We've got an order from a university robotics group for an autonomous underwater vehicle, the open-frame kind with a sealed electronics hull. They'll run it in pools and lakes: follow lines on the floor, find buoys and gates with one camera looking ahead and one looking down, and drop two markers one at a time (25 mm steel balls). It has to drive ahead, sideways and up and down, and turn and pitch under control. I expect one a year, each for a single customer, so don't count on a second one to fix mistakes. Mid-priced: sound parts, nothing exotic.

It works to 50 m, IP68, in water up to 30 °C, and does 0.5 m/s ahead. A charge lasts two hours at a mean 120 W. Their charging bench is set up for 18.5 V batteries, and they don't want to open the hull to charge. It goes in their crate, 1,350 x 700 x 450 mm inside. Two people lift it, so 45 kg at most, and any grip must take a 250 N pull. Whatever protects the propellers at the sides will catch on the pool edge; allow for a 150 N knock. For testing they clip on a network tether, and somebody will yank it with 200 N. If the power dies it must float up by itself, and a diver must be able to stop all the thrusters from outside. They also want to see from outside whether it's dry in there, and to get the electronics out at the poolside with hand tools.

We have the usual small machine shop with lathes, mills, saws, welding and printers. Outside we can get castings, mouldings, sheet work, coatings, circuit boards and the normal marine and automation catalogue parts.

## Design

Three loads shape this vehicle: 0.49 MPa of water at 50 m, about 37 kg carried by hand, and knocks at the poolside. With one built a year, no piece can carry tooling. I want profiles cut from plate, sawn bar, bent rod and a few turned or milled parts, with the underwater drives bought sealed.

**A clear hull that stands 50 m**

The customer wants to see inside, so the hull is clear cast acrylic. An aluminium tube with a window would be stronger, but would show only a patch. Two 150 mm tubes would displace 24.6 litres over 696 mm and need four sealed ends; one 230 mm tube displaces 28.9 litres and needs two.

Buckling sets the wall, not stress. For a 12 mm wall, 644 mm long and held round at both ends, the short-tube formula with E = 3,000 MPa gives about 2.0 MPa. I halve that for a thin spot, creep and out-of-roundness, which leaves 1.0 MPa, twice the load. An 8 mm wall gives 0.7 MPa, or 0.35 after halving, and fails.

A cast bore is too uneven for rings that seal on it. So an aluminium flange is bonded into each end, its 204 mm spigot leaving a 1 mm bond line in the 206 mm bore. The 12 mm cap seals on the flange's machined face with two rings, 3 mm cord in 2.3 mm grooves, a 23% squeeze. As a supported disc the cap sees 1.24 x 0.49 x 97² / 12² = 40 MPa. I estimate 55 MPa between its holes, still far below yield for 6061-T6. The price is that a bonded flange never comes out again.

**Five motions from fixed thrusters**

I use six identical ducted thrusters, 22 N and 80 W each, in three pairs along the three axes. The alternative is four level units set at 45 degrees plus two upright ones. That gives 62 N ahead against 44 N, but all four run for every level motion. At 44 N it takes about 19% more power, with power going as thrust to the 1.5. Line following is mostly straight running, so the aligned pairs win.

The side pair is 508 mm apart and turns the vehicle with 22 x 0.508 = 11 N·m. The cross pair, 1,108 mm apart, gives 24 N·m. The upright pair, 884 mm apart, pitches it with 19 N·m. Each motor turns its 76 mm propeller directly: 0.14 N·m at 3,800 rpm is 56 W at the shaft. There is no reducer, and the unit's own two ball bearings take the 22 N.

Taking the whole outline, 0.63 x 0.405 m, with a drag coefficient of 1, 0.5 m/s needs 32 N of the 44 N available.

An open propeller can cut a hand, so every duct has plastic grilles: one clipped on in front, and two rings across the struts behind. Their slots are 8 mm wide at most and 20 mm clear of the blades, the distance that ISO 13857 asks for. They cover about 12% and 9% of the flow. I estimate that they lose 0.3 times the jet's dynamic pressure. That takes 16% off all the thrusts above at full power, and leaves 37 N ahead.

The hull lies high, with the frame and weights low, so the vehicle rights itself. Roll isn't driven. The upright ducts stand beyond the hull's ends, where water passes freely, and that makes the frame 1,000 mm long.

**The frame**

The frame is 4 mm anodised aluminium plate, laser cut and bolted through corner angles. A welded tube frame would need a jig and a bracket for each thruster; in plate, each mounting is three holes. Windows take out weight and let water through. Two saddles with rubber edging carry the hull.

Four 8 mm stainless handles go through the side plates. At 250 N each leg sees 125 N x 32 mm at the thread root, 26.6 mm³, so 150 MPa against about 205 MPa yield. The guards round the side thrusters are hoops of cold-drawn 8 mm stainless rod with 6 mm bars welded on. A 150 N knock on a bar right at one hoop puts 75 N x 94 mm on each leg's thread, 265 MPa; 6 mm hoops would see 668 MPa there and bend.

**Dropping one ball at a time**

In an electric actuator, a leaking shaft seal would drown the motor. I use a small air cylinder with a potted valve instead, where a leak past the rod only costs air. It moves an acetal shuttle 30 mm, carrying one ball from the magazine to the drop hole. The regulators hold 7 bar over the surrounding water, so the force doesn't change with depth: 0.7 x 78.5 = 55 N out and 46 N back on a 10 mm bore. Seals take about 5 N, and sliding two balls takes under 1 N. The channel's ends stop the shuttle. Two 0.2 litre bottles hold far more air than two drops use.

**Power, heat and wiring**

Two 18.5 V, 8 Ah packs hold 296 Wh, or 2.5 hours at 120 W. One pack would give 1.2 hours. On the power board each has its own fuse and ideal diode. A normally open relay feeds the three motor drivers, and the kill switch on the stern cap breaks its coil. The packs charge through a stern socket, with the vent plug out.

The electronics give off 28 W. A fan moves the air round the hull. Tube wall and caps together pass about 4.2 W/K, so the air runs 6 to 7 K over the water. I estimate the computer's case 10 K higher, near 47 °C in 30 °C water.

Ten cables leave the bow cap through screw-locked plugs in three staggered rows, with room for fingers. Outside, most run along the side plates. The grilles keep cables out of the propellers, but a loose loop could still choke a duct, so these bundles and the long loops at the bow are tied to the plates; a missed tie can still cost a motion, so every tie must be checked before a dive.

**Building it and getting back in**

The side plates, deck and end plates go together first, with the thrusters and camera pods already mounted on them. Then come saddles and bottles. The flanges are bonded into the tube using the bare caps, rods and rails as the jig. The rack is built on the bow cap, and the tube slides over it. The stern cap's leads have enough length to be plugged in before it closes. The hull drops into the saddles with 2 mm of play at each, which shims take up.

For service, ten plugs and four bolts free the hull. With rails, rods and stern cap off, the bow cap draws out the whole rack.

**Against the brief**

- Depth, 50 m, and IP68: to be tested. Tube, caps and windows (9 MPa in 8 mm acrylic) stand it by calculation, and the thrusters are rated to 150 m. The plugs, switches and air valve still need a confirmed depth rating, and the finished hull a pressure test.
- Speed, 0.5 m/s: to be tested; 32 N needed, an estimated 37 N left of the 44 N with the grilles on. The thrust has to be measured with them.
- Endurance: met, 2.5 hours at 120 W from full packs; two hours use 81% of them. With open ducts, steady running at 0.5 m/s would take about 139 W (99 ahead, 12 to hold depth and stay level, 28 for the electronics), or 2.1 hours. The grilles raise the thrusters' 111 W by an estimated 30%, which makes 172 W in all and 1.7 hours, so the power has to be measured with them on. If the estimate holds, two hours of such running need 344 Wh, so 9.3 Ah packs, or the group must say whether a slower run will do.
- 18.5 V: met by the packs. The charge socket needs 21.4 V because of its diodes, and a charger for such packs ends at 21.0 V; can the group's bench be set higher? Charging without opening the hull: missed. No cap comes off, but the vent plug must come out; would the group accept that?
- Crate: met, about 1,215 x 630 x 405 mm over cables, guards and caps, in 1,350 x 700 x 450 mm.
- Mass: met on paper. My first estimate was 31.5 kg, but the pieces add up to 36.0 kg, 36.6 with cables, still within the 45 kg limit. To be weighed.
- Grips, 250 N: met, 150 MPa.
- Side knock, 150 N: met by calculation, to be tested. Counting the legs as plain cantilevers, I get 133 MPa at the hoops' threads for a knock midway along a bar, 265 MPa right at one hoop and 302 MPa at that hoop's outer end. The cold-drawn rod must be ordered with a yield of at least 350 MPa, and the welds soften it only out at the bars.
- Tether, 200 N: met for a pull straight aft; it acts on an eye bolt, not the plug, with 38 MPa in the stern plate against 276 MPa yield. A sideways yank is to be tested.
- Floating up: to be tested in the pool. It displaces an estimated 37.1 litres, which leaves only 0.5 kg; at 50 m in 30 °C water, the lighter water and the squeezed tube take about 0.2 kg of that. With 8 mm trim weights the hoops and grilles would leave only 0.2 kg, so these are 3 mm thick; taking them off gives another 0.16 kg. They sit about as far aft as the corner angles allow, and the bow floats an estimated 1 degree low.
- Five motions, two cameras, two single drops, outside stop, view inside, hand-tool access: met by layout; the drops need a wet test.
- 30 °C water: to be tested, and the case's 47 °C checked against the computer's rating.
- Cost: not costed.

Four weak spots remain. The side pair pushes 98 mm below the middle of the outline, so running ahead lifts the bow: 32 x 0.098 = 3.1 N·m, which the upright pair must hold with about 3.5 N each. With buoyancy an estimated 36 mm above the centre of mass, the 37 N left sideways, acting 50 mm off the drag line, would heel it about 8 degrees; if the cameras can't work at that in the pool, the controller has to limit the sideways thrust. The cross thrusters stick out beyond the end plates with no guard; each needs a hoop before release, within the 135 mm of length that the crate leaves and the 0.3 kg of spare buoyancy left at 50 m. And a venting pack could raise the hull to about 1 bar although the relief valve opens at 0.5. That puts some 620 N on each cap screw, 71 MPa. With about 285 MPa from tightening to 2 N·m they see at most 356 MPa, which A4-70 screws stand with their 450 MPa yield.

design.py (build123d, millimetres) builds the pieces and their assembly, and ends with product, the parts list, where each made piece names the folder of its shop programs. Its other words: bodies: what moves as one, the first standing still; joins: how the copies of a body hold; joints: a tree, each at 0 in the pose drawn; stops: copies that meet at the end of a range; followers: pushed along until they touch; cables: drawn only; order: each copy with the way it comes from, and how far; show: about six seconds of the product at work; comes_out: pulls right out; yearly: how many are made in a year; spec: the ratings, loads, sizes and flows of such a product; drives: what moves each axis; tools: tool points with their payload; balances: it walks, flies, swims or balances. Part 1 of 3:

FILE: design.py
"""Open-frame autonomous underwater vehicle: six thrusters, one clear hull, two cameras and a marker dropper.

The bow points to -x, port is -y.
"""
import math
from functools import cache

from build123d import *


# ---------------------------------------------------------------- sizes

SIDES = (-1, 1)  # port and starboard, or bow and stern
PITCH = {2: 0.4, 3: 0.5, 4: 0.7, 5: 0.8, 6: 1, 10: 1.5, 12: 1.25, 16: 1.5}
CLEAR = {2: 2.2, 3: 3.2, 4: 4.5, 5: 5.5, 6: 6.6, 8: 9}
DRILL_POINT = 118
LEAD_IN = 0.5

# Frame
FRAME_L, FRAME_W, PLATE = 1000, 400, 4
X_OUT, Y_OUT = FRAME_L / 2, FRAME_W / 2
X_IN, Y_IN = X_OUT - PLATE, Y_OUT - PLATE
BAY_H, POST_H, POST_X, PLATE_R = 265, 388, 360, 4
BAY_SLOT_X, BAY_SLOT_Z, BAY_SLOT_H, BAY_SLOT_R = (288, 456), (50, 132, 214), 44, 18
LONG_SLOT_L, LONG_SLOT_R = 456, 14
OPENING_L, OPENING_Z, OPENING_R = 576, (292, 358), 6
TALL_WINDOW_X, TALL_WINDOW_W, TALL_WINDOW_Z = (143, 228), 42, (30, 150)
SHORT_WINDOW_X, SHORT_WINDOW, WINDOW_R = (-60, 0, 60), 30, 5
END_WINDOW_Y, END_WINDOW_Z, END_WINDOW_H, END_WINDOW_R = (52, 155), (68, 166), 80, 12
CORNER_LEG, CORNER_WALL, CORNER_L, CORNER_Z = 50, 4, 220, 125
CORNER_GAUGE, CORNER_SIDE_BOLT, CORNER_END_BOLT = 28, 80, 55
CLEAT_LEG, CLEAT_WALL, CLEAT_GAUGE = 30, 3, 19
CLEAT_L, CLEAT_Z, CLEAT_SIDE_BOLT, CLEAT_SADDLE_BOLT = 104, 332, 42, 20
# The hull comes down with 2 mm of play at each saddle, and finds its seat from 4.5 mm off; shims then fill the play.
CLEAT_BEVEL, CLEAT_BEVEL_ANGLE, SHIM_T, SHIM_W, SHIM_Z, SHIM_SLOT = 2.5, 30, 2, 20, (-10, 20), 6
HANDLE_D, HANDLE_SPAN, HANDLE_OUT, HANDLE_R, HANDLE_X, HANDLE_Z = 8, 90, 36, 12, 425, 251
HANDLE_TAIL, HANDLE_THREAD = 16, 22  # each leg goes through the plate, between two nuts
GUARD_D, GUARD_SPAN, GUARD_OUT, GUARD_R, GUARD_TAIL, GUARD_THREAD = 8, 120, 111, 12, 16, 22  # cold-drawn rod
GUARD_X, GUARD_Z, GUARD_BAR_D, GUARD_BAR_OUT, GUARD_BAR_OVER = (-48, 108), 106, 6, 98, 10
WEIGHT, WEIGHT_X, WEIGHT_Z, WEIGHT_BOLT = (160, 25, 3), 370, 16, 55  # shortened or doubled as the pool trim asks
CROSS_W, CROSS_H, CROSS_X, CROSS_Z = 15, 15, 86, 138
DECK_W, DECK_SCREW_Y, DECK_WINDOW_L, DECK_WINDOW_Y = 280, 120, 130, (-106, -58)
DECK_Z = CROSS_Z - CROSS_H / 2 - PLATE
# The tether meets the stern low down, 175 mm and more under the sway thruster's axis. Its thimble is shackled to the eye, so the plug takes no pull.
SOCKET_Y, SOCKET_Z, SOCKET_HOLE = -32, 48, 10.2  # the socket slides into a slot, with its nut on its lead
EYE_Y, EYE_Z, EYE_RING, EYE_COLLAR, EYE_SHANK = -130, 14, (16, 6), (17, 6), 13  # DIN 580 M6

# Hull
# The tube is held round at both ends. By von Mises it buckles at 2.05 MPa, 4.2 times the 0.49 MPa of 50 m of water,
# and at 1.0 MPa with a wall 0.5 thin, the modulus of a long warm dive and a quarter off for its shape.
# At that depth the caps press on its ends with 2.5 MPa and bend with 55 MPa between their holes; the camera windows bend with 9 MPa.
HULL_Z, TUBE_D, TUBE_L = 285, 230, 644
TUBE_WALL = 12
FLANGE_D, FLANGE_LIP, SPIGOT_L, FLANGE_BORE = 240, 14, 30, 194
TUBE_BORE = TUBE_D - 2 * TUBE_WALL
# Each flange is bonded into the tube for good, with primed marine polyurethane; its spigot is turned to the measured bore less the bond line.
# The hull opens at its caps, which lift off two face rings each, and the rack slides out with the bow cap.
BOND_LINE, RACK_LEAD = 1, (12, 4)  # the rack's lead-in at the spigot's end: length, rise
SPIGOT_D = TUBE_BORE - 2 * BOND_LINE
FACE_RING, OUTER_RING, FACE_GROOVE = (198, 3), (210, 3), (4, 2.3)  # squeezed 23%
CAP_T, CAP_SCREW_PCD, CAP_SCREWS, CAP_FILLET = 12, 228, 6, 6
DOWEL_D, DOWEL_L, DOWEL_SEAT, DOWEL_HOLE = 4, 16, (3.98, 8), 4.2  # ISO 2338; pressed into the flange, free in the cap
CAP_X = TUBE_L / 2 + FLANGE_LIP
EAR_Y, EAR_R = 130, 3
ROD_D, ROD_CIRCLE, ROD_ANGLES, ROD_OVER, ROD_THREAD, LUG_R = 6, 128, (0, 180, 240, 300), 12, 20, 10
RAIL_H, RAIL_T, RAIL_OVER, RAIL_SCREW, RAIL_HOLE = 30, 5, 3, 7.5, 6  # wide holes take up the sawn length of the tube
RAIL_Z = POST_H - RAIL_H / 2
SADDLE_X, SADDLE_GAP, SADDLE_KNEE, SADDLE_KEEL = 298, 139, 240, (90, 135)
SADDLE_HOLE, ROD_NOTCH, SADDLE_LEAD = (158, 250, 36), 16, (5, 8)
LINER_T, LINER_LEG, LINER_WALL, LINER_ARC, LINER_ANGLES = 3, 8, 2, 40, (210, 270, 330)
ENTRY_HOLE, ENTRY_AF, ENTRY_HEAD, ENTRY_NOSE, ENTRY_SHANK = 10.2, 18, 8, 6, 20  # M10 hull fittings
ENTRY_RING, ENTRY_GROOVE = (10, 2), (15.4, 1.5)
THIN_CABLE, THICK_CABLE = 5, 6
BARREL, PLUG_SLEEVE, PLUG_TAIL = 9, (17, 12), 8  # screw-locked connectors, M12 x 1.25
ENTRY_PITCH, ENTRY_ROWS = 44, (42, 4, -34)  # three staggered rows leave 27 mm for the fingers between any two sleeves
BOW_ROWS = (("heave stern", "tether", "sway stern"), ("surge port", "sway bow", "heave bow", "surge starboard"), ("valve", "down camera", "forward camera"))
BOW_SOCKETS = {name: ((k - (len(row) - 1) / 2) * ENTRY_PITCH, up) for row, up in zip(BOW_ROWS, ENTRY_ROWS) for k, name in enumerate(row)}  # y, and height over the axis
BOW_ENTRIES = {**BOW_SOCKETS, "depth": (0, 82)}
STERN_ENTRIES = {"kill": (-54, 54), "power": (54, 54), "charge": (0, 70), "vent": (-24, 10), "relief": (24, 10)}

# Thrusters
DUCT_D, DUCT_BORE, DUCT_L, PROP_D, BLADES, STRUTS = 96, 80, 52, 76, 4, 4
PROP_PITCH = 42  # 0.55 D: a torque coefficient of 0.0135 takes the motor's 0.14 N m at 3800 rpm
MOTOR_D, MOTOR_FROM, MOTOR_TO, TAIL_END, GLAND_L = 45, -134, -42, -150, 8
FOOT_OUT, FOOT_SCREW, TAIL_SCREW, TAIL_BOSS = 54, 10, -142, 28
SHAFT_D, SHAFT_FLAT, SEAL_D, THRUSTER_BEARING = 6, 2.4, 16, (19, 6)  # bearing 626
GRILLE_T, GRILLE_WALL, FRONT_RINGS, REAR_RINGS, REAR_RING_Z = 4, 1, (15, 24, 33), (27.5, 36), -29  # slots of 8 mm at most, 20 mm clear of the blades
SURGE_X, SURGE_Z, SWAY_Y, SWAY_Z, HEAVE_Z = -30, 104, -48, 223, 187
POST_D, POST_L, TAIL_FOOT_D, TAIL_FOOT_T = 16, FOOT_OUT - TAIL_BOSS, 60, 6

# Camera pods
POD_FLANGE_D, POD_D, POD_L, POD_REAR, POD_FRONT, POD_Z = 96, 62, 90, 8, 10, 122
POD_FLOOR, POD_BORE, POD_MOUTH, POD_SEAT, POD_PCD = 14, 40, 56, 66, 80
POD_CHAMBER = (POD_FLOOR + 2, POD_SEAT - 10)  # bored out behind the camera seat, so that the bow floats nearly level
POD_RING, POD_GROOVE, POD_PASS = (62, 2.5), (3.4, 1.9), 26
WINDOW_T, WINDOW_SCREWS, CAMERA, CAMERA_HOLES = 8, 6, 38, 34

# Air system and marker dropper
BOTTLE_D, BOTTLE_L, BOTTLE_X, BOTTLE_Z, REGULATOR = 50, 145, -128, 290, (38, 35)
NECK_D, NECK_L = 16, 8  # the regulator screws into the bottle, M16 x 1.5
CLIP_T, CLIP_W, CLIP_X, CLIP_BOLT_Z = 1, 12, (-98, -22), 252
BOTTLE_Y = Y_IN - CLIP_T - BOTTLE_D / 2
VALVE, VALVE_Y, VALVE_SCREW = (56, 28, 30), -123, 18
MARKER_D, DROP_HOLE, STROKE, DROPPER_Y = 25, 30, 30, 100
LOAD_HOLE, MAGAZINE_MOUTH, PLUG_BARB = 27, 2.5, 0.75
DROPPER_W, DROPPER_H, DROPPER_WALLS, DROPPER_SCREW = 52, 53, (6, 16), (9, 21)
CHANNEL_W, CHANNEL_H, CHANNEL_R, MARKER_BORE = 32, 25.5, 5.5, 26
SHUTTLE_X, SHUTTLE_W, SHUTTLE_H, SHUTTLE_R = (-17, 40), CHANNEL_W - 0.4, 24.8, 6
CHANNEL_X = (SHUTTLE_X[0] - STROKE, SHUTTLE_X[1])
DROPPER_X = (CHANNEL_X[0] - DROPPER_WALLS[0], CHANNEL_X[1] + DROPPER_WALLS[1])
DROPPER_Z = DECK_Z - DROPPER_H
DROPPER_SCREWS = [(x, s * DROPPER_SCREW[1]) for x in (DROPPER_X[0] + DROPPER_SCREW[0], DROPPER_X[1] - DROPPER_SCREW[0]) for s in SIDES]
CYLINDER_D, CYLINDER_BORE, CYLINDER_L, PISTON_ROD = 15, 10, 74, 4  # ISO 6432
NOSE_L, ROD_END = 12, (17, 29)  # ISO 6432: nose M12 x 1.25; the rod's M4 thread, from the shoulder, 1 mm short of the piston's own stop
ROD_PORT = (6, 20)  # the return port: from the shoulder, and from the axis
# Two nuts, locked on each other at the rod's tip, lie in a T-slot of the shuttle.
ROD_NUT, SLOT_PLAY, SLOT_W, SLOT_NECK, SLOT_R, SLOT_FLOOR = 3.2, 0.2, 13, 4.6, 2.2, 7.5
ROD_TIP_X = DROPPER_X[1] - ROD_END[1]
SLOT_X = (ROD_TIP_X - SLOT_PLAY, ROD_TIP_X + 2 * ROD_NUT + SLOT_PLAY)

# Rack; heights are from the hull's axis. Its bow rib is screwed to the bow cap, and its end rib rests in the stern flange's bore.
SLIP = 0.6
RIB_T, RIB_D, RIB_GAP, RIB_X = 5, FLANGE_BORE - SLIP, 130, (-116, 108)
RIB_WINDOW = (64, 22, -70)
BOW_RIB_T, RIB_SCREW_PCD, RIB_SCREW_ANGLES, RIB_TAP, COUNTERSINK = 6, 174, (8, 172, 210, 330), 7.1, 9
BOW_RIB_OPENING = [(25, -80), (44, -64), (44, -47), (56, -42), (78, -8), (78, 15), (64, 22)]  # half of it, round the sockets' nuts
BAR, BAR_L, BAR_SCREW_X = 10, 636, (-255, -4, 247)
UPPER_BAR, LOWER_BAR = (75, 31), (55, -53)
RACK_X = -CAP_X + BOW_RIB_T + BAR_L / 2
RACK_END = RACK_X + BAR_L / 2
SHELF_X, SHELF_W, SHELF_T = (-286, RACK_END - 1), 170, 6
SHELF_TOP = UPPER_BAR[1] + BAR / 2 + SHELF_T
SPREADER_X, SPREADER_W, SPREADER_T = (-285, 277), 126, 3
SPREADER_TOP = LOWER_BAR[1] + BAR / 2 + SPREADER_T
PACK, PACK_X, STRAP = (150, 55, 47), (-118, 48), (12, 1.2)
CRADLE_T, CRADLE_RIM, CRADLE_PLAY = 8, 12, (3, 3)
CRADLE_X = (PACK_X[0] - PACK[0] / 2 - CRADLE_RIM, PACK_X[1] + PACK[0] / 2 + CRADLE_RIM)
CRADLE_W = PACK[1] + CRADLE_PLAY[1] + 2 * CRADLE_RIM
CRADLE_BOLTS = [(x, s * (CRADLE_W / 2 - 7)) for x in (CRADLE_X[0] + 7, CRADLE_X[1] - 7) for s in SIDES]
SHELF_SLOTS = [(160, 0, 20, 90), *[(x, s * y, length, width) for x, y, length, width in ((-238, 58, 76, 18), (268, 62, 36, 12)) for s in (1, -1)]]  # cable ways: x, y, length, width
PCB, PCB_R, PCB_EDGE, STANDOFF, STANDOFF_THREAD = 1.6, 3, 4.5, 8, 6
CONTROLLER, CONTROLLER_X = (72, 90), -247
POWER_BOARD, POWER_X = (124, 110), 238
POWER_PLUGS = {"pack 1": (-42, 27), "pack 2": (-42, 9), "driver 1": (-42, -10), "driver 2": (-42, -23), "driver 3": (-42, -36),
               "thermistor 1": (-35, 46), "thermistor 2": (-45, 46), "link": (21, 44), "converter": (39, 22), "fan": (42, -30),
               "power": (54, 34), "charge": (54, 20), "kill": (54, -34)}  # a pack's or driver's plus pad, or the plug's middle
PLUG_PITCH = {"pack": 7.2, "driver": 5}  # XT60, XT30
FUSE_PEG = (-25.6, 2.4)  # x and diameter of the hole for each main fuse holder's peg
CONTROLLER_PLUGS = {"driver 1": (-17, 33), "driver 2": (0, 33), "driver 3": (17, 33), "link": (30, 0),
                    "valve": (-12, -33), "leak": (2, -33), "depth": (17, -33)}
NANO_USB = (-33, 0, 6)  # it faces the bow cap, 56 mm away
SHELF_VENTS = [*[(x, 0, 110, 34) for x in PACK_X], (CONTROLLER_X, 0, 44, 56), (POWER_X, 0, 90, 70)]  # air ways under the packs and boards
DRIVER, DRIVER_X, DRIVER_TERMINAL = (62, 84), (-235, -160, -85), (24, 22, 12)
IMU, IMU_X = (28, 42), -20
COMPUTER, COMPUTER_X, COMPUTER_SCREW = (115, 111, 36), 136, 37.5  # VESA 75
CONVERTER, CONVERTER_X, CONVERTER_SCREW = (40, 70, 22), 250, 28
USB_PLUG, SMALL_USB_PLUG = 35, 30  # the straight room before each USB socket
# The fan drives the hull's air from the wet stern cap over converter, computer and drivers to the wet bow cap, and back past the packs.
# With 15 W/m2K, 28 W warm the air 6 K over the water, and the computer's case 10 K more.
FAN, FAN_T, FAN_BORE, FAN_HOLES, FAN_Z = 60, 15, 57, 50, -8
PROBE, PROBE_Z = 20, -90

# Cable ties on the side plates
TIE_X, TIE_W, TIE_T, BUNDLE_Y, BUNDLE_Z = (-160, 118, 150, 205), 4.8, 1.2, Y_OUT + 6.5, (243, 249, 256, 263)
TIE_PLAY, TIE_HEAD = 0.2, (5, 6, 8)
# The bow's two looped leads are gathered at the port post and tied again where they hang, so that their slack can't choke a duct.
POST_TIE_X, POST_TIE_OUT, POST_TIE_Z = -367, (-7, 25), (261, 272)  # the room for the leads: out from the plate's outer face, and in height
LOOP_TIE_X, LOOP_Z = -385, (170, 176)
DUCT_TIE_Z, DUCT_LEAD_ANGLE = -20, 15  # the bow's sway lead is tied to its duct, behind the foot
TETHER_TIE_X, STERN_TIE_Y = 270, 130  # the tether's lead is tied on the upper edges of the starboard and stern plates

BOTTOM = (Align.CENTER, Align.CENTER, Align.MIN)
TOP = (Align.CENTER, Align.CENTER, Align.MAX)
X, Y, Z = Vector(1, 0, 0), Vector(0, 1, 0), Vector(0, 0, 1)


# ---------------------------------------------------------------- patterns and features

def seat(origin, way, across=None):
    """A place whose z axis points along way."""
    return Plane(origin, x_dir=across or (Y if abs(Vector(way).X) > 0.9 else X), z_dir=way).location


def polar(radius, angles):
    return [(radius * math.cos(math.radians(a)), radius * math.sin(math.radians(a))) for a in angles]


def ring_of(pcd, count, start):
    return polar(pcd / 2, [start + k * 360 / count for k in range(count)])


def board_holes(size, x=0):
    return [(x + a * (size[0] / 2 - PCB_EDGE), b * (size[1] / 2 - PCB_EDGE)) for a in SIDES for b in SIDES]


def holes(d, points):
    """Round holes in the open sketch."""
    with Locations(*points):
        Circle(d / 2, mode=Mode.SUBTRACT)


def cut_out(x, y, radius):
    """A rounded opening in the open sketch, between two x and two y."""
    with Locations((sum(x) / 2, sum(y) / 2)):
        RectangleRounded(abs(x[1] - x[0]), abs(y[1] - y[0]), radius, mode=Mode.SUBTRACT)


def drill_depth(size, depth):
    """How deep the full core hole of a blind thread goes."""
    return depth + 3 * PITCH[size]


def drilled(table):
    """Clearance holes (mouth, way in, diameter, depth) in the open part."""
    for mouth, way, d, depth in table:
        with Locations(seat(mouth, way)):
            Cylinder(d / 2, depth, align=BOTTOM, mode=Mode.SUBTRACT)


def core_hole(mouth, way, d, floor):
    """A blind hole that ends in the drill's point, in the open part."""
    drilled([(mouth, way, d, floor)])
    with Locations(seat(Vector(mouth) + Vector(way) * floor, way)):
        Cone(d / 2, 0, d / 2 / math.tan(math.radians(DRILL_POINT / 2)), align=BOTTOM, mode=Mode.SUBTRACT)


def tapped(table):
    """Threads (mouth, way in, size, depth, blind) in the open part; a blind one ends in its core hole."""
    for mouth, way, size, depth, blind in table:
        drilled([(mouth, way, size, depth)])
        if blind:
            core_hole(mouth, way, size - PITCH[size], drill_depth(size, depth))


def reamed(table):
    """Blind pin seats (mouth, way in, diameter, core hole's diameter, its depth) in the open part."""
    for mouth, way, d, core, floor in table:
        drilled([(mouth, way, d, floor - 0.5)])
        core_hole(mouth, way, core, floor)


def turned(profile):
    """Revolves (radius, z) points about z into the open part."""
    with BuildSketch(Plane.XZ) as section:
        Polygon(*profile, align=None)
    revolve(section.sketch, Axis.Z)


def disc(d, z0, z1, mode=Mode.ADD):
    with Locations((0, 0, z0)):
        Cylinder(d / 2, z1 - z0, align=BOTTOM, mode=mode)


def hexagon(across_flats, z0, z1, mode=Mode.ADD):
    with BuildSketch(Plane.XY.offset(z0)) as section:
        RegularPolygon(across_flats / 2, 6, major_radius=False)
    extrude(section.sketch, z1 - z0, mode=mode)


def block(size, at, mode=Mode.ADD):
    with Locations(at):
        Box(*size, align=BOTTOM, mode=mode)


# ---------------------------------------------------------------- frame

CORNER_X, CORNER_Y = X_OUT + CORNER_WALL - CORNER_GAUGE, Y_OUT + CORNER_WALL - CORNER_GAUGE
CORNER_SIDE_HOLES = [(a * CORNER_X, CORNER_Z + b * CORNER_SIDE_BOLT) for a in SIDES for b in SIDES]
CORNER_END_HOLES = [(a * CORNER_Y, CORNER_Z + b * CORNER_END_BOLT) for a in SIDES for b in SIDES]
CLEAT_SIDE_HOLES = [(a * (SADDLE_X + PLATE + CLEAT_GAUGE), CLEAT_Z + b * CLEAT_SIDE_BOLT) for a in SIDES for b in SIDES]
CLEAT_SADDLE_HOLES = [(a * (Y_IN - CLEAT_GAUGE), CLEAT_Z + b * CLEAT_SADDLE_BOLT) for a in SIDES for b in SIDES]
RAIL_SADDLE_HOLES = [(a * (EAR_Y + RAIL_T + CLEAT_GAUGE), RAIL_Z) for a in SIDES]
HANDLE_HOLES = [(a * HANDLE_X + b * HANDLE_SPAN / 2, HANDLE_Z) for a in SIDES for b in SIDES]
GUARD_HOLES = [(x, GUARD_Z + b * GUARD_SPAN / 2) for x in GUARD_X for b in SIDES]
WEIGHT_HOLES = [(WEIGHT_X + a * WEIGHT_BOLT, WEIGHT_Z) for a in SIDES]
CLIP_HOLES = [(x, CLIP_BOLT_Z) for x in CLIP_X]
CROSS_HOLES = [(a * CROSS_X, CROSS_Z) for a in SIDES]
POD_MOUNT = ring_of(POD_PCD, 4, 45)


@cache
def make_side_plate():
    with BuildPart() as part:
        with BuildSketch() as flat:
            Rectangle(FRAME_L, BAY_H, align=(Align.CENTER, Align.MIN))
            Rectangle(2 * POST_X, POST_H, align=(Align.CENTER, Align.MIN))
            fillet(flat.vertices(), PLATE_R)
            for s in SIDES:
                for z in BAY_SLOT_Z:
                    cut_out([s * x for x in BAY_SLOT_X], (z - BAY_SLOT_H / 2, z + BAY_SLOT_H / 2), BAY_SLOT_R)
                for x in TALL_WINDOW_X:
                    cut_out((s * x - TALL_WINDOW_W / 2, s * x + TALL_WINDOW_W / 2), TALL_WINDOW_Z, WINDOW_R)
            for x in SHORT_WINDOW_X:
                cut_out((x - SHORT_WINDOW / 2, x + SHORT_WINDOW / 2), (TALL_WINDOW_Z[1] - SHORT_WINDOW, TALL_WINDOW_Z[1]), WINDOW_R)
            with Locations((0, BAY_SLOT_Z[-1])):
                RectangleRounded(LONG_SLOT_L, BAY_SLOT_H, LONG_SLOT_R, mode=Mode.SUBTRACT)
            cut_out((-OPENING_L / 2, OPENING_L / 2), OPENING_Z, OPENING_R)
            holes(CLEAR[4], [(SURGE_X + s * FOOT_SCREW, SURGE_Z) for s in SIDES])
            holes(CLEAR[5], CORNER_SIDE_HOLES + CLEAT_SIDE_HOLES + WEIGHT_HOLES + CLIP_HOLES + [(SURGE_X - TAIL_SCREW, SURGE_Z)])
            holes(CLEAR[6], CROSS_HOLES)
            holes(CLEAR[8], HANDLE_HOLES + GUARD_HOLES)
        extrude(amount=PLATE)
    return part.part


def end_plate(own_holes, socket_slot=False):
    with BuildPart() as part:
        with BuildSketch():
            with Locations((0, BAY_H / 2)):
                RectangleRounded(2 * Y_IN, BAY_H, PLATE_R / 2)
            for s in SIDES:
                for z in END_WINDOW_Z:
                    cut_out([s * y for y in END_WINDOW_Y], (z - END_WINDOW_H / 2, z + END_WINDOW_H / 2), END_WINDOW_R)
            holes(CLEAR[4], [p for s in SIDES for p in ((0, HEAVE_Z + s * FOOT_SCREW), (SWAY_Y + s * FOOT_SCREW, SWAY_Z))])
            holes(CLEAR[5], CORNER_END_HOLES + [(0, HEAVE_Z + TAIL_SCREW), (SWAY_Y - TAIL_SCREW, SWAY_Z)])
            for d, points in own_holes:
                holes(d, points)
            if socket_slot:
                cut_out((-END_WINDOW_Y[0] - SOCKET_HOLE, SOCKET_Y + SOCKET_HOLE / 2), (SOCKET_Z - SOCKET_HOLE / 2, SOCKET_Z + SOCKET_HOLE / 2), SOCKET_HOLE / 2 - 0.1)
        extrude(amount=PLATE)
    return part.part


@cache
def make_bow_plate():
    return end_plate([(POD_PASS, [(0, POD_Z)]), (CLEAR[4], [(y, POD_Z + z) for y, z in POD_MOUNT])])


@cache
def make_stern_plate():
    return end_plate([(CLEAR[6], [(EYE_Y, EYE_Z)])], socket_slot=True)


def angle_holes(wall, gauge, first, second):
    """M5 bolt holes at these heights in the x leg and the y leg of an angle."""
    return [((gauge, 0, z), Y, CLEAR[5], wall) for z in first] + [((0, gauge, z), X, CLEAR[5], wall) for z in second]


CORNER_DRILLS = angle_holes(CORNER_WALL, CORNER_GAUGE, [s * CORNER_SIDE_BOLT for s in SIDES], [s * CORNER_END_BOLT for s in SIDES])
SADDLE_CLEAT_DRILLS = angle_holes(CLEAT_WALL, CLEAT_GAUGE, [s * CLEAT_SIDE_BOLT for s in SIDES], [s * CLEAT_SADDLE_BOLT for s in SIDES])
RAIL_CLEAT_DRILLS = angle_holes(CLEAT_WALL, CLEAT_GAUGE, [0], [0])


def angle(leg, wall, length, table):
    with BuildPart() as part:
        with BuildSketch():
            Rectangle(leg, wall, align=Align.MIN)
            Rectangle(wall, leg, align=Align.MIN)
        extrude(amount=length / 2, both=True)
        drilled(table)
    return part.part


@cache
def make_corner_angle():
    return angle(CORNER_LEG, CORNER_WALL, CORNER_L, CORNER_DRILLS)


@cache
def make_saddle_cleat():
    return angle(CLEAT_LEG, CLEAT_WALL, CLEAT_L, SADDLE_CLEAT_DRILLS)


@cache
def make_rail_cleat():
    """The face toward the saddle is bevelled at both ends, so that one piece serves all four corners."""
    run = CLEAT_BEVEL / math.tan(math.radians(CLEAT_BEVEL_ANGLE))
    with BuildPart() as part:
        add(angle(CLEAT_LEG, CLEAT_WALL, RAIL_H, RAIL_CLEAT_DRILLS))
        with BuildSketch(Plane.XZ):
            Polygon((0, RAIL_H / 2 - run), (CLEAT_BEVEL, RAIL_H / 2), (0, RAIL_H / 2), align=None)
            mirror(about=Plane.XZ)
        extrude(amount=CLEAT_LEG, both=True, mode=Mode.SUBTRACT)
    return part.part


@cache
def make_hull_shim():
    """It is slipped down over its bolt, which lies at the origin."""
    with BuildPart() as part:
        with BuildSketch():
            with Locations((0, sum(SHIM_Z) / 2)):
                RectangleRounded(SHIM_W, SHIM_Z[1] - SHIM_Z[0], PLATE_R)
            with Locations((0, SHIM_Z[0])):
                SlotCenterToCenter(-2 * SHIM_Z[0], SHIM_SLOT, rotation=90, mode=Mode.SUBTRACT)
        extrude(amount=SHIM_T)
    return part.part


ROD_POINTS = polar(ROD_CIRCLE, ROD_ANGLES)


@cache
def make_saddle():
    with BuildPart() as part:
        with BuildSketch() as flat:
            half = [SADDLE_KEEL, (Y_IN, SADDLE_KNEE), (Y_IN, POST_H)]
            Polygon(*half, *[(-y, z) for y, z in reversed(half)], align=None)
            holes(TUBE_D + 2 * LINER_T, [(0, HULL_Z)])
            mouth = [(SADDLE_GAP, HULL_Z - 8), (SADDLE_GAP, POST_H - SADDLE_LEAD[1]), (SADDLE_GAP + SADDLE_LEAD[0], POST_H)]
            Polygon(*mouth, *[(-y, z) for y, z in reversed(mouth)], align=None, mode=Mode.SUBTRACT)
            for y, z in ROD_POINTS[2:]:
                with Locations((y, HULL_Z + z + ROD_NOTCH)):
                    SlotCenterToCenter(2 * ROD_NOTCH, ROD_NOTCH, rotation=90, mode=Mode.SUBTRACT)
            fillet(flat.vertices().filter_by(lambda v: v.Y > SADDLE_KNEE - 1 or v.Y < SADDLE_KEEL[1] + 1), PLATE_R / 2)
            holes(SADDLE_HOLE[2], [(s * SADDLE_HOLE[0], SADDLE_HOLE[1]) for s in SIDES])
            holes(CLEAR[5], CLEAT_SADDLE_HOLES + RAIL_SADDLE_HOLES)
        extrude(amount=PLATE)
    return part.part


@cache
def make_liner():
    """Rubber edge trim on the saddle, under the tube."""
    r = TUBE_D / 2
    with BuildPart() as part:
        with BuildSketch(Plane.XZ.rotated((0, 0, -LINER_ARC / 2))):
            with Locations((r, 0)):
                Rectangle(LINER_T + LINER_LEG, PLATE + 2 * LINER_WALL, align=(Align.MIN, Align.CENTER))
            with Locations((r + LINER_T, 0)):
                Rectangle(LINER_LEG, PLATE, align=(Align.MIN, Align.CENTER), mode=Mode.SUBTRACT)
        revolve(axis=Axis.Z, revolution_arc=LINER_ARC)
    return part.part


def staple(d, span, start, out, radius):
    """A U of rod whose legs stand along z."""
    with BuildPart() as part:
        with BuildLine(Plane.XZ) as path:
            FilletPolyline((-span / 2, start), (-span / 2, out), (span / 2, out), (span / 2, start), radius=radius)
        with BuildSketch(Plane((-span / 2, 0, start))):
            Circle(d / 2)
        sweep(path=path.line)
    return part.part


@cache
def make_handle():
    return staple(HANDLE_D, HANDLE_SPAN, -HANDLE_TAIL, HANDLE_OUT, HANDLE_R)


@cache
def make_guard_hoop():
    return staple(GUARD_D, GUARD_SPAN, -GUARD_TAIL, GUARD_OUT, GUARD_R)


GUARD_BAR_L = GUARD_X[1] - GUARD_X[0] + 2 * GUARD_BAR_OVER


def rod(d, length):
    with BuildPart() as part:
        Cylinder(d / 2, length)
        chamfer(part.edges().filter_by(GeomType.CIRCLE), LEAD_IN)
    return part.part


@cache
def make_guard_bar():
    return rod(GUARD_BAR_D, GUARD_BAR_L)


def bar(size, drills=(), taps=()):
    """A length of flat or square bar about its middle."""
    with BuildPart() as part:
        Box(*size)
        drilled(drills)
        tapped(taps)
    return part.part


WEIGHT_DRILLS = [((s * WEIGHT_BOLT, 0, WEIGHT[2] / 2), -Z, CLEAR[5], WEIGHT[2]) for s in SIDES]
CROSS_TAPS = [((0, s * Y_IN, 0), -s * Y, 6, 14, True) for s in SIDES] + [((0, s * DECK_SCREW_Y, -CROSS_H / 2), Z, 4, CROSS_H, False) for s in SIDES]
DECK_SCREWS = [(a * CROSS_X, b * DECK_SCREW_Y) for a in SIDES for b in SIDES]
VALVE_SCREWS = [(s * VALVE_SCREW, VALVE_Y) for s in SIDES]


@cache
def make_trim_weight():
    return bar(WEIGHT, drills=WEIGHT_DRILLS)


@cache
def make_cross_member():
    return bar((CROSS_W, 2 * Y_IN, CROSS_H), taps=CROSS_TAPS)


@cache
def make_deck():
    with BuildPart() as part:
        with BuildSketch():
            RectangleRounded(2 * CROSS_X + CROSS_W, DECK_W, PLATE_R)
            cut_out((-DECK_WINDOW_L / 2, DECK_WINDOW_L / 2), DECK_WINDOW_Y, END_WINDOW_R)
            holes(POD_PASS, [(0, 0)])
            holes(LOAD_HOLE, [(0, DROPPER_Y)])
            holes(CLEAR[4], DECK_SCREWS + POD_MOUNT + VALVE_SCREWS + [(x, DROPPER_Y + y) for x, y in DROPPER_SCREWS])
        extrude(amount=PLATE)
    return part.part


TAIL_POST = [(POST_D / 2 - LEAD_IN, 0), (POST_D / 2, LEAD_IN), (POST_D / 2, POST_L - LEAD_IN), (POST_D / 2 - LEAD_IN, POST_L)]
TAIL_FOOT = [(TAIL_FOOT_D / 2 - LEAD_IN, 0), (TAIL_FOOT_D / 2, LEAD_IN), (TAIL_FOOT_D / 2, TAIL_FOOT_T - 1), (TAIL_FOOT_D / 2 - 1, TAIL_FOOT_T),
             (POST_D / 2 + 3, TAIL_FOOT_T), (POST_D / 2, TAIL_FOOT_T + 3), *TAIL_POST[2:]]


def spacer(outside):
    with BuildPart() as part:
        turned([(0, 0), *outside, (0, POST_L)])
        disc(CLEAR[5], 0, POST_L, Mode.SUBTRACT)
    return part.part


@cache
def make_tail_post():
    return spacer(TAIL_POST)


@cache
def make_tail_foot():
    return spacer(TAIL_FOOT)


# ---------------------------------------------------------------- pressure hull

@cache
def make_hull_tube():
    with BuildPart() as part:
        with BuildSketch():
            Circle(TUBE_D / 2)
            Circle(TUBE_BORE / 2, mode=Mode.SUBTRACT)
        extrude(amount=TUBE_L / 2, both=True)
    return part.part


FLANGE_L = FLANGE_LIP + SPIGOT_L
CAP_SCREW_POINTS = ring_of(CAP_SCREW_PCD, CAP_SCREWS, 30)
DOWEL_POINTS = ring_of(CAP_SCREW_PCD, 2, 0)
RIB_SCREW_POINTS = polar(RIB_SCREW_PCD / 2, RIB_SCREW_ANGLES)
FLANGE_TAPS = [((x, y, 0), Z, 4, 9.5, True) for x, y in CAP_SCREW_POINTS]
FLANGE_REAMS = [((x, y, 0), Z, DOWEL_SEAT[0], DOWEL_D - 0.2, DOWEL_SEAT[1] + 1) for x, y in DOWEL_POINTS]


@cache
def make_seal_flange():
    lip, spigot, bore, c = FLANGE_D / 2, SPIGOT_D / 2, FLANGE_BORE / 2, LEAD_IN
    with BuildPart() as part:
        turned([(bore + 2 * c, 0), (lip - c, 0), (lip, c), (lip, FLANGE_LIP - c), (lip - c, FLANGE_LIP), (spigot, FLANGE_LIP), (spigot, FLANGE_L - c),
                (spigot - c, FLANGE_L), (bore + RACK_LEAD[1], FLANGE_L), (bore, FLANGE_L - RACK_LEAD[0]), (bore, 2 * c)])
        tapped(FLANGE_TAPS)
        reamed(FLANGE_REAMS)
    return part.part


CAP_TAPS = [((a * EAR_Y, RAIL_Z - HULL_Z + b * RAIL_SCREW, CAP_T / 2), -a * X, 5, 13, True) for a in SIDES for b in SIDES]


def cap(entries, rack_screws=()):
    """A cap plate, inner face at z = 0, with ears for the rails and lugs for the tie rods."""
    ear_top = POST_H - HULL_Z
    with BuildPart() as part:
        with BuildSketch() as flat:
            Circle(FLANGE_D / 2)
            ear = [(EAR_Y - RAIL_H, ear_top - 2 * RAIL_H), (EAR_Y, ear_top - RAIL_H), (EAR_Y, ear_top)]
            Polygon(*ear, *[(-y, z) for y, z in reversed(ear)], align=None)
            for a in ROD_ANGLES:
                with Locations(Rot(Z=a) * Pos(ROD_CIRCLE - LUG_R)):
                    SlotCenterToCenter(2 * LUG_R, 2 * LUG_R)
            fillet(flat.vertices().filter_by(lambda v: math.hypot(v.X, v.Y) < FLANGE_D / 2 + 1), CAP_FILLET)
            fillet(flat.vertices().filter_by(lambda v: math.hypot(v.X, v.Y) > ROD_CIRCLE + 2 * LUG_R), EAR_R)
            holes(CLEAR[4], CAP_SCREW_POINTS)
            holes(DOWEL_HOLE, DOWEL_POINTS)
            holes(CLEAR[6], ROD_POINTS)
            holes(ENTRY_HOLE, entries)
        extrude(amount=CAP_T)
        for bore, _ in (FACE_RING, OUTER_RING):
            with BuildSketch():
                Circle(bore / 2 + FACE_GROOVE[0])
                Circle(bore / 2, mode=Mode.SUBTRACT)
            extrude(amount=FACE_GROOVE[1], mode=Mode.SUBTRACT)
        tapped(CAP_TAPS)
        for x, y in rack_screws:  # blind, with flat floors
            drilled([((x, y, 0), Z, 4, RIB_TAP), ((x, y, 0), Z, 4 - PITCH[4], drill_depth(4, RIB_TAP))])
    return part.part


@cache
def make_bow_cap():
    return cap(BOW_ENTRIES.values(), RIB_SCREW_POINTS)


@cache
def make_stern_cap():
    return cap(STERN_ENTRIES.values())


ROD_L = 2 * (CAP_X + CAP_T + ROD_OVER)
RAIL_L = 2 * (CAP_X + CAP_T + RAIL_OVER)
RAIL_CAP_HOLES = [(a * (CAP_X + CAP_T / 2), b * RAIL_SCREW) for a in SIDES for b in SIDES]
RAIL_CLEAT_X = SADDLE_X - SHIM_T
RAIL_CLEAT_HOLES = [(a * (RAIL_CLEAT_X - CLEAT_GAUGE), 0) for a in SIDES]
RAIL_DRILLS = [((x, y, RAIL_T / 2), -Z, RAIL_HOLE, RAIL_T) for x, y in RAIL_CAP_HOLES + RAIL_CLEAT_HOLES]


@cache
def make_tie_rod():
    return rod(ROD_D, ROD_L)


@cache
def make_hull_rail():
    return bar((RAIL_L, RAIL_H, RAIL_T), drills=RAIL_DRILLS)


def entry_body(bore):
    """The M10 body that all hull fittings share, with an O-ring groove under its head."""
    hexagon(ENTRY_AF, 0, ENTRY_HEAD)
    disc(ENTRY_GROOVE[0], 0, ENTRY_GROOVE[1], Mode.SUBTRACT)
    disc(10, -ENTRY_SHANK, ENTRY_GROOVE[1])
    if bore:
        disc(bore, -ENTRY_SHANK, ENTRY_HEAD, Mode.SUBTRACT)


@cache
def make_pod_gland():
    """Drawn with its potting, which closes on the cable's jacket."""
    with BuildPart() as part:
        entry_body(THIN_CABLE)
        turned([(THIN_CABLE / 2, ENTRY_HEAD), (7, ENTRY_HEAD), (6, ENTRY_HEAD + ENTRY_NOSE), (THIN_CABLE / 2, ENTRY_HEAD + ENTRY_NOSE)])
    return part.part


def connector_nose(d, z0, z1, mode):
    """The keyed nose of a plug, or its room in the socket."""
    with BuildSketch(Plane.XY.offset(z0)) as section:
        Circle(d / 2)
        with Locations((d - 1, 0)):
            Rectangle(d, d, mode=Mode.SUBTRACT)
    extrude(section.sketch, z1 - z0, mode=mode)


@cache
def make_hull_socket():
    # The contacts of sockets and plugs are left out
    with BuildPart() as part:
        entry_body(0)
        disc(12, ENTRY_HEAD, ENTRY_HEAD + BARREL)
        connector_nose(8, ENTRY_HEAD + 2, ENTRY_HEAD + BARREL, Mode.SUBTRACT)
    return part.part


@cache
def make_cable_plug(cable):
    """It seats on the end of the socket's barrel at z = 0; its fluted sleeve screws over the barrel. Without a cable it is a blanking plug."""
    (d, length), skirt = PLUG_SLEEVE, 1 - BARREL
    with BuildPart() as part:
        disc(d, skirt, skirt + length)
        with Locations((0, 0, skirt)), PolarLocations(d / 2 + 1.2, 8):
            Cylinder(2, length, align=BOTTOM, mode=Mode.SUBTRACT)
        if cable:
            with Locations((0, 0, skirt + length)):
                Cone(6.5, cable / 2 + 1, PLUG_TAIL, align=BOTTOM)
        disc(12, skirt, 0, Mode.SUBTRACT)
        connector_nose(7.8, -6, 0, Mode.ADD)
    return part.part


@cache
def make_switch():
    with BuildPart() as part:
        entry_body(0)
        disc(10, ENTRY_HEAD, ENTRY_HEAD + 2)
        disc(24, ENTRY_HEAD + 2, ENTRY_HEAD + 16)
        with Locations((0, 0, ENTRY_HEAD + 2)), PolarLocations(13.5, 8):
            Cylinder(3, 14, align=BOTTOM, mode=Mode.SUBTRACT)
    return part.part


@cache
def make_vent_plug():
    with BuildPart() as part:
        entry_body(0)
        disc(15, ENTRY_HEAD, ENTRY_HEAD + 9)
        hexagon(5, ENTRY_HEAD + 4, ENTRY_HEAD + 9, Mode.SUBTRACT)
    return part.part


@cache
def make_relief_valve():
    # Its poppet and spring are left out
    with BuildPart() as part:
        entry_body(0)
        disc(17, ENTRY_HEAD, ENTRY_HEAD + 16)
        with Locations((0, 0, ENTRY_HEAD + 16)), PolarLocations(5, 6):
            Cylinder(1.5, 6, align=TOP, mode=Mode.SUBTRACT)
    return part.part


@cache
def make_depth_sensor():
    with BuildPart() as part:
        entry_body(0)
        disc(14, ENTRY_HEAD, ENTRY_HEAD + 4)
        disc(4, ENTRY_HEAD, ENTRY_HEAD + 4, Mode.SUBTRACT)
    return part.part


@cache
def make_tether_socket():
    with BuildPart() as part:
        hexagon(ENTRY_AF, 0, 6)
        disc(15, 6, 26)
        disc(10, -14, 0)
        with Locations((0, 0, 16)), PolarLocations(4, 8):
            Cylinder(0.9, 10, align=BOTTOM, mode=Mode.SUBTRACT)
    return part.part


@cache
def make_tether_eye():
    (bore, wire), (collar, height) = EYE_RING, EYE_COLLAR
    with BuildPart() as part:
        disc(6, -EYE_SHANK, 0)
        turned([(0, 0), (collar / 2, 0), (collar / 2, height / 2), (wire / 2 + 1, height), (0, height)])
        with Locations(seat((0, 0, height + 1 + bore / 2), Y)):
            Torus((bore + wire) / 2, wire / 2)
    return part.part


# ---------------------------------------------------------------- thruster: the duct's middle at z = 0, its foot toward -x

NOSE_BEARING_Z, TAIL_BEARING_Z, SEAL_Z, HUB_Z = MOTOR_TO, MOTOR_FROM + 2, -30, (-9, 9)
ARMATURE_Z = (-114, -54)


def grille_rings(radii, z):
    """Thin rings round the thruster's axis, in the open part."""
    for r in radii:
        turned([(r, z), (r + GRILLE_WALL, z), (r + GRILLE_WALL, z + GRILLE_T), (r, z + GRILLE_T)])


@cache
def make_thruster_nozzle():
    outer, inner, half = DUCT_D / 2, DUCT_BORE / 2, DUCT_L / 2
    with BuildPart() as strut:
        with BuildSketch(Plane.XZ):
            Polygon((18, MOTOR_TO + 2), (outer - 1, -half + 4), (outer - 1, -half + 13), (12, MOTOR_TO + 17), align=None)
        extrude(amount=1.5, both=True)
    with BuildPart() as part:
        with BuildSketch(Plane.XZ):
            with BuildLine():
                Polyline((outer, -half + 2), (outer, half - 10), (outer - 4, half), (inner + 1.5, half))
                Spline((inner + 1.5, half), (inner, 0), (outer - 4, -half + 2), tangents=[(-0.1, -1), (0.3, -1)])
                ThreePointArc((outer - 4, -half + 2), (outer - 2, -half), (outer, -half + 2))
            make_face()
        revolve(axis=Axis.Z)
        turned([(0, MOTOR_TO), (MOTOR_D / 2, MOTOR_TO), (MOTOR_D / 2, MOTOR_TO + 8), (17, MOTOR_TO + 18), (9, HUB_Z[0] - 1), (0, HUB_Z[0] - 1)])
        with PolarLocations(0, STRUTS, 45):
            add(strut.part)
        grille_rings(REAR_RINGS, REAR_RING_Z)
        block((FOOT_OUT - inner - 3, 16, 32), (-(FOOT_OUT + inner + 3) / 2, 0, -16))
        drilled([((-FOOT_OUT, 0, s * FOOT_SCREW), X, 4, 10) for s in SIDES])
        disc(THRUSTER_BEARING[0], NOSE_BEARING_Z, NOSE_BEARING_Z + THRUSTER_BEARING[1], Mode.SUBTRACT)
        disc(SEAL_D, NOSE_BEARING_Z, SEAL_Z, Mode.SUBTRACT)
        disc(SHAFT_D + 1, MOTOR_TO, 0, Mode.SUBTRACT)
    return part.part


@cache
def make_thruster_grille():
    """It lies on the duct's front end."""
    # Its clips are left out
    inner, outer, front = DUCT_BORE / 2 + 1.5, DUCT_D / 2 - 4, DUCT_L / 2
    with BuildPart() as part:
        disc(14, front, front + GRILLE_T)
        block((2 * inner + 2, GRILLE_WALL, GRILLE_T), (0, 0, front))
        block((GRILLE_WALL, 2 * inner + 2, GRILLE_T), (0, 0, front))
        grille_rings(FRONT_RINGS, front)
        turned([(inner, front), (outer, front), (outer, front + GRILLE_T), (inner, front + GRILLE_T)])
    return part.part


@cache
def make_thruster_can():
    with BuildPart() as part:
        disc(MOTOR_D, MOTOR_FROM, MOTOR_TO)
        disc(MOTOR_D - 3, MOTOR_FROM, MOTOR_TO, Mode.SUBTRACT)
    return part.part


@cache
def make_thruster_tail():
    with BuildPart() as part:
        turned([(0, TAIL_END - GLAND_L), (4.5, TAIL_END - GLAND_L), (6.5, TAIL_END), (MOTOR_D / 2 - 3, TAIL_END), (MOTOR_D / 2, TAIL_END + 3), (MOTOR_D / 2, MOTOR_FROM),
                (MOTOR_D / 2 - 1.5, MOTOR_FROM), (MOTOR_D / 2 - 1.5, TAIL_BEARING_Z + THRUSTER_BEARING[1]), (0, TAIL_BEARING_Z + THRUSTER_BEARING[1])])
        with Locations(seat((-TAIL_BOSS, 0, TAIL_SCREW), X)):
            Cylinder(7, 10, align=BOTTOM)
        drilled([((-TAIL_BOSS, 0, TAIL_SCREW), X, 5, 12), ((0, 0, TAIL_BEARING_Z), Z, *THRUSTER_BEARING)])
    return part.part


@cache
def make_thruster_magnets():
    with BuildPart() as part:
        disc(MOTOR_D - 3, *ARMATURE_Z)
        disc(32, *ARMATURE_Z, Mode.SUBTRACT)
    return part.part


@cache
def make_thruster_armature():
    with BuildPart() as part:
        disc(31, *ARMATURE_Z)
        with Locations((0, 0, ARMATURE_Z[0])), PolarLocations(14, 7):
            Box(6, 2, ARMATURE_Z[1] - ARMATURE_Z[0], align=BOTTOM, mode=Mode.SUBTRACT)
        disc(12, ARMATURE_Z[0] - 10, ARMATURE_Z[0])
        disc(8, TAIL_BEARING_Z + THRUSTER_BEARING[1] + 0.1, NOSE_BEARING_Z - 0.1)
        disc(SHAFT_D, TAIL_BEARING_Z + 0.5, HUB_Z[1] + 7)
        block((2, SHAFT_D, DUCT_L), (SHAFT_FLAT + 1, 0, HUB_Z[0]), Mode.SUBTRACT)
    return part.part


@cache
def make_thruster_bearing():
    with BuildPart() as part:
        disc(THRUSTER_BEARING[0], 0, THRUSTER_BEARING[1])
        disc(SHAFT_D + 0.06, 0, THRUSTER_BEARING[1], Mode.SUBTRACT)
    return part.part


@cache
def make_thruster_seal():
    """Its lip is drawn free, inside the shaft's diameter."""
    lip = SHAFT_D / 2 - 0.6
    with BuildPart() as part:
        turned([(lip, -2), (5, -5), (SEAL_D / 2, -5), (SEAL_D / 2, 0), (6.5, 0), (6.5, -3), (5.5, -3), (lip, -0.5)])
    return part.part


BLADE = [(6, 11), (16, 20), (27, 25), (PROP_D / 2 - 1.5, 19)]  # radius, chord


@cache
def make_propeller():
    with BuildPart() as blade:
        for radius, chord in BLADE:
            with BuildSketch(Plane.YZ.offset(radius)):
                SlotOverall(chord, 2, rotation=math.degrees(math.atan(PROP_PITCH / (math.tau * radius))))
        loft()
    with BuildPart() as part:
        disc(17, *HUB_Z)
        with PolarLocations(0, BLADES, 20):
            add(blade.part)
        disc(SHAFT_D, *HUB_Z, Mode.SUBTRACT)
        block((2, SHAFT_D, HUB_Z[1] - HUB_Z[0]), (SHAFT_FLAT + 1, 0, HUB_Z[0]))
    return part.part


@cache
def make_propeller_nut():
    with BuildPart() as part:
        turned([(0, 0), (8.5, 0), (8.5, 2), (5, 2), (5, 8), (4, 10.5), (2, 12), (0, 12)])
        hexagon(11, 2, 7)
        disc(SHAFT_D, 0, 8, Mode.SUBTRACT)
    return part.part


# ---------------------------------------------------------------- camera pods

WINDOW_POINTS = ring_of(POD_PCD, WINDOW_SCREWS, 0)
CAMERA_POINTS = [(a * CAMERA_HOLES / 2, b * CAMERA_HOLES / 2) for a in SIDES for b in SIDES]
POD_FRONT_TAPS = [((x, y, POD_L), -Z, 4, POD_FRONT, False) for x, y in WINDOW_POINTS]
POD_JIG_TAPS = [((x, y, 0), Z, 4, POD_REAR, False) for x, y in POD_MOUNT] + [((x, y, POD_SEAT), -Z, 2, 5.5, True) for x, y in CAMERA_POINTS]


@cache
def make_camera_pod():
    flange, waist, c = POD_FLANGE_D / 2, POD_D / 2, LEAD_IN
    with BuildPart() as part:
        turned([(0, 0), (flange - c, 0), (flange, c), (flange, POD_REAR), (waist, POD_REAR), (waist, POD_L - POD_FRONT), (flange, POD_L - POD_FRONT),
                (flange, POD_L - c), (flange - c, POD_L), (POD_MOUTH / 2 + c, POD_L), (POD_MOUTH / 2, POD_L - c), (POD_MOUTH / 2, POD_SEAT),
                (POD_BORE / 2, POD_SEAT), (POD_BORE / 2, POD_FLOOR), (0, POD_FLOOR)])
        disc(POD_MOUTH, *POD_CHAMBER, Mode.SUBTRACT)
        with BuildSketch(Plane.XY.offset(POD_L)):
            Circle(POD_RING[0] / 2 + POD_GROOVE[0])
            Circle(POD_RING[0] / 2, mode=Mode.SUBTRACT)
        extrude(amount=-POD_GROOVE[1], mode=Mode.SUBTRACT)
        tapped([((0, 0, 0), Z, 10, POD_FLOOR, False)] + POD_FRONT_TAPS + POD_JIG_TAPS)
    return part.part


def pod_lid(thickness, opening):
    with BuildPart() as part:
        with BuildSketch():
            Circle(POD_FLANGE_D / 2)
            holes(CLEAR[4], WINDOW_POINTS)
            if opening:
                holes(opening, [(0, 0)])
        extrude(amount=thickness)
    return part.part


@cache
def make_window():
    return pod_lid(WINDOW_T, 0)


@cache
def make_bezel():
    return pod_lid(PLATE, POD_MOUTH)


@cache
def make_camera():
    with BuildPart() as part:
        with BuildSketch():
            RectangleRounded(CAMERA, CAMERA, 2)
            holes(CLEAR[2], CAMERA_POINTS)
        extrude(amount=PCB)
        block((17, 17, 7), (0, 0, PCB))
        disc(14, PCB + 7, PCB + 20)
        block((12, 6, 6), (0, 0, -6))
    return part.part

# ---------------------------------------------------------------- air system and marker dropper

@cache
def make_air_bottle():
    r, wall = BOTTLE_D / 2, 3
    with BuildPart() as part:
        with BuildSketch(Plane.XZ) as section:
            Rectangle(r, BOTTLE_L, align=Align.MIN)
            fillet(section.vertices().group_by(Axis.X)[-1], 10)
            with Locations((0, BOTTLE_L / 2)):
                RectangleRounded(2 * (r - wall), BOTTLE_L - 3 * wall, 7, mode=Mode.SUBTRACT)
        revolve(axis=Axis.Z)
        disc(NECK_D + 2 * wall, BOTTLE_L - NECK_L, BOTTLE_L)
        disc(NECK_D, BOTTLE_L - NECK_L, BOTTLE_L, Mode.SUBTRACT)
    return part.part


@cache
def make_regulator():
    d, length = REGULATOR
    with BuildPart() as part:
        turned([(0, -NECK_L), (NECK_D / 2, -NECK_L), (NECK_D / 2, 0), (d / 2 - 3, 0), (d / 2, 3), (d / 2, length - 2), (d / 2 - 2, length), (4.5, length), (4.5, length + 10), (0, length + 10)])
        with Locations(seat((0, 0, 10), Y)):
            Cylinder(4, d / 2 + 6, align=BOTTOM)  # fill nipple
        with Locations(seat((0, 0, length - 10), Y)):
            Cylinder(7, d / 2 + 8, align=BOTTOM)  # shut-off and bleed knob
    return part.part


@cache
def make_bottle_clip():
    """A P-clip about z; its tab lies along +x, against a wall at -y."""
    # The two ends of its strip are drawn shut, as one tab
    r, reach = BOTTLE_D / 2 + CLIP_T, BOTTLE_Z - CLIP_BOLT_Z
    with BuildPart() as part:
        with BuildSketch():
            Circle(r)
            with Locations((0, -r)):
                Rectangle(reach + 8, 2 * CLIP_T, align=Align.MIN)
            Circle(BOTTLE_D / 2, mode=Mode.SUBTRACT)
        extrude(amount=CLIP_W / 2, both=True)
        drilled([((reach, -r, 0), Y, CLEAR[5], 2 * CLIP_T)])
    return part.part


VALVE_PORTS = {"port": (-7, 9), "starboard": (7, 9), "push": (-7, 22), "pull": (7, 22)}  # y and height on its aft face


@cache
def make_valve():
    with BuildPart() as part:
        Box(*VALVE, align=BOTTOM)
        fillet(part.edges().filter_by(Axis.Z), 3)
        for y, z in VALVE_PORTS.values():
            with Locations(seat((VALVE[0] / 2, y, z), X)):
                Cylinder(4, 8, align=BOTTOM)
        with Locations(seat((-VALVE[0] / 2, 0, VALVE[2] - 4.5), -X)):
            Cylinder(4, 6, align=BOTTOM)
            Cylinder(THIN_CABLE / 2, 6, align=BOTTOM, mode=Mode.SUBTRACT)
        with Locations((0, 0, VALVE[2])):
            Cylinder(4, 8, align=BOTTOM)  # exhaust with its non-return valve
        drilled([((s * VALVE_SCREW, 0, 0), Z, 4, 10) for s in SIDES])
    return part.part


DROPPER_TAP = 10
DROPPER_NOSE = ((DROPPER_X[1], 0, MARKER_D / 2), -X, 12, DROPPER_WALLS[1], False)
DROPPER_TAPS = [((x, y, z), way, 4, DROPPER_TAP, True) for z, way in ((0, Z), (DROPPER_H, -Z)) for x, y in DROPPER_SCREWS]


@cache
def make_dropper_body():
    """The magazine stands over the origin; the shuttle's channel is open below."""
    with BuildPart() as part:
        with BuildSketch():
            with Locations((sum(DROPPER_X) / 2, 0)):
                RectangleRounded(DROPPER_X[1] - DROPPER_X[0], DROPPER_W, PLATE_R)
            holes(MARKER_BORE, [(0, 0)])
        extrude(amount=DROPPER_H)
        with BuildSketch():
            with Locations((sum(CHANNEL_X) / 2, 0)):
                RectangleRounded(CHANNEL_X[1] - CHANNEL_X[0], CHANNEL_W, CHANNEL_R)
        extrude(amount=CHANNEL_H, mode=Mode.SUBTRACT)
        chamfer(part.faces().sort_by(Axis.Z)[0].inner_wires()[0].edges(), LEAD_IN)
        chamfer(part.faces().sort_by(Axis.Z)[-1].inner_wires()[0].edges(), MAGAZINE_MOUTH)
        tapped([DROPPER_NOSE] + DROPPER_TAPS)
    return part.part


@cache
def make_shuttle():
    with BuildPart() as part:
        with BuildSketch():
            with Locations((sum(SHUTTLE_X) / 2, 0)):
                RectangleRounded(SHUTTLE_X[1] - SHUTTLE_X[0], SHUTTLE_W, SHUTTLE_R)
            holes(MARKER_BORE, [(0, 0)])
        extrude(amount=SHUTTLE_H)
        chamfer(part.edges().group_by(Axis.Z)[-1], LEAD_IN)
        with BuildSketch(Plane.XY.offset(SLOT_FLOOR)):
            with Locations((sum(SLOT_X) / 2, 0)):
                RectangleRounded(SLOT_X[1] - SLOT_X[0], SLOT_W, SLOT_R)
            with Locations((SLOT_X[0], 0)):
                Rectangle(SHUTTLE_X[1] - SLOT_X[0], SLOT_NECK, align=(Align.MIN, Align.CENTER))
        extrude(amount=SHUTTLE_H, mode=Mode.SUBTRACT)
    return part.part


@cache
def make_dropper_floor():
    with BuildPart() as part:
        with BuildSketch():
            with Locations((sum(DROPPER_X) / 2, 0)):
                RectangleRounded(DROPPER_X[1] - DROPPER_X[0], DROPPER_W + 4, PLATE_R)
            holes(DROP_HOLE, [(-STROKE, 0)])
            holes(CLEAR[4], DROPPER_SCREWS)
        extrude(amount=PLATE)
    return part.part


@cache
def make_cylinder_barrel():
    """Its shoulder is at z = 0 and its nose points to -z."""
    with BuildPart() as part:
        disc(12, -NOSE_L, 0)
        disc(CYLINDER_D, 0, CYLINDER_L)
        hexagon(16, 0, 12)
        disc(9, CYLINDER_L, CYLINDER_L + 12)
        with Locations(seat((0, 0, ROD_PORT[0]), -X)):
            Cylinder(4.5, ROD_PORT[1], align=BOTTOM)
        disc(CYLINDER_BORE, 14, CYLINDER_L - 10, Mode.SUBTRACT)
        disc(PISTON_ROD + 0.06, -NOSE_L, 14, Mode.SUBTRACT)
    return part.part


@cache
def make_cylinder_rod():
    with BuildPart() as part:
        disc(PISTON_ROD, -ROD_END[1], CYLINDER_L - 11)
        disc(CYLINDER_BORE - 0.06, CYLINDER_L - 20, CYLINDER_L - 11)
    return part.part


@cache
def make_magazine_plug():
    """Its barb snaps under the deck's loading hole, and its nose keeps the spare marker down."""
    stem, nose = LOAD_HOLE / 2, 2 * MARKER_D - DROPPER_H - PLATE
    with BuildPart() as part:
        turned([(0, nose), (stem - 2, nose), (stem + PLUG_BARB, -PLATE - 0.4), (stem, -PLATE), (stem, 0), (stem + 3, 0), (stem + 3, 2), (4, 3), (4, 10), (0, 10)])
    return part.part


@cache
def make_marker():
    with BuildPart() as part:
        Sphere(MARKER_D / 2)
    return part.part


# ---------------------------------------------------------------- rack

BAR_POINTS = [(s * y, z) for y, z in (UPPER_BAR, LOWER_BAR) for s in SIDES]
BAR_TAPS = [((s * BAR_L / 2, 0, 0), -s * X, 4, 9, True) for s in SIDES] + [((x - RACK_X, 0, BAR / 2), -Z, 4, BAR, False) for x in BAR_SCREW_X]
SHELF_SCREWS = [(x, s * UPPER_BAR[0]) for x in BAR_SCREW_X for s in SIDES]
SPREADER_SCREWS = [(x, s * LOWER_BAR[0]) for x in BAR_SCREW_X for s in SIDES]
SHELF_STANDOFFS = board_holes(CONTROLLER, CONTROLLER_X) + board_holes(POWER_BOARD, POWER_X)
SPREADER_STANDOFFS = [p for x in DRIVER_X for p in board_holes(DRIVER, x)] + board_holes(IMU, IMU_X)
UNIT_SCREWS = [(COMPUTER_X + a * COMPUTER_SCREW, b * COMPUTER_SCREW) for a in SIDES for b in SIDES] + [(CONVERTER_X, s * CONVERTER_SCREW) for s in SIDES]
SHELF_TAPS = [((x, y, SHELF_T), -Z, 3, SHELF_T, False) for x, y in SHELF_STANDOFFS]
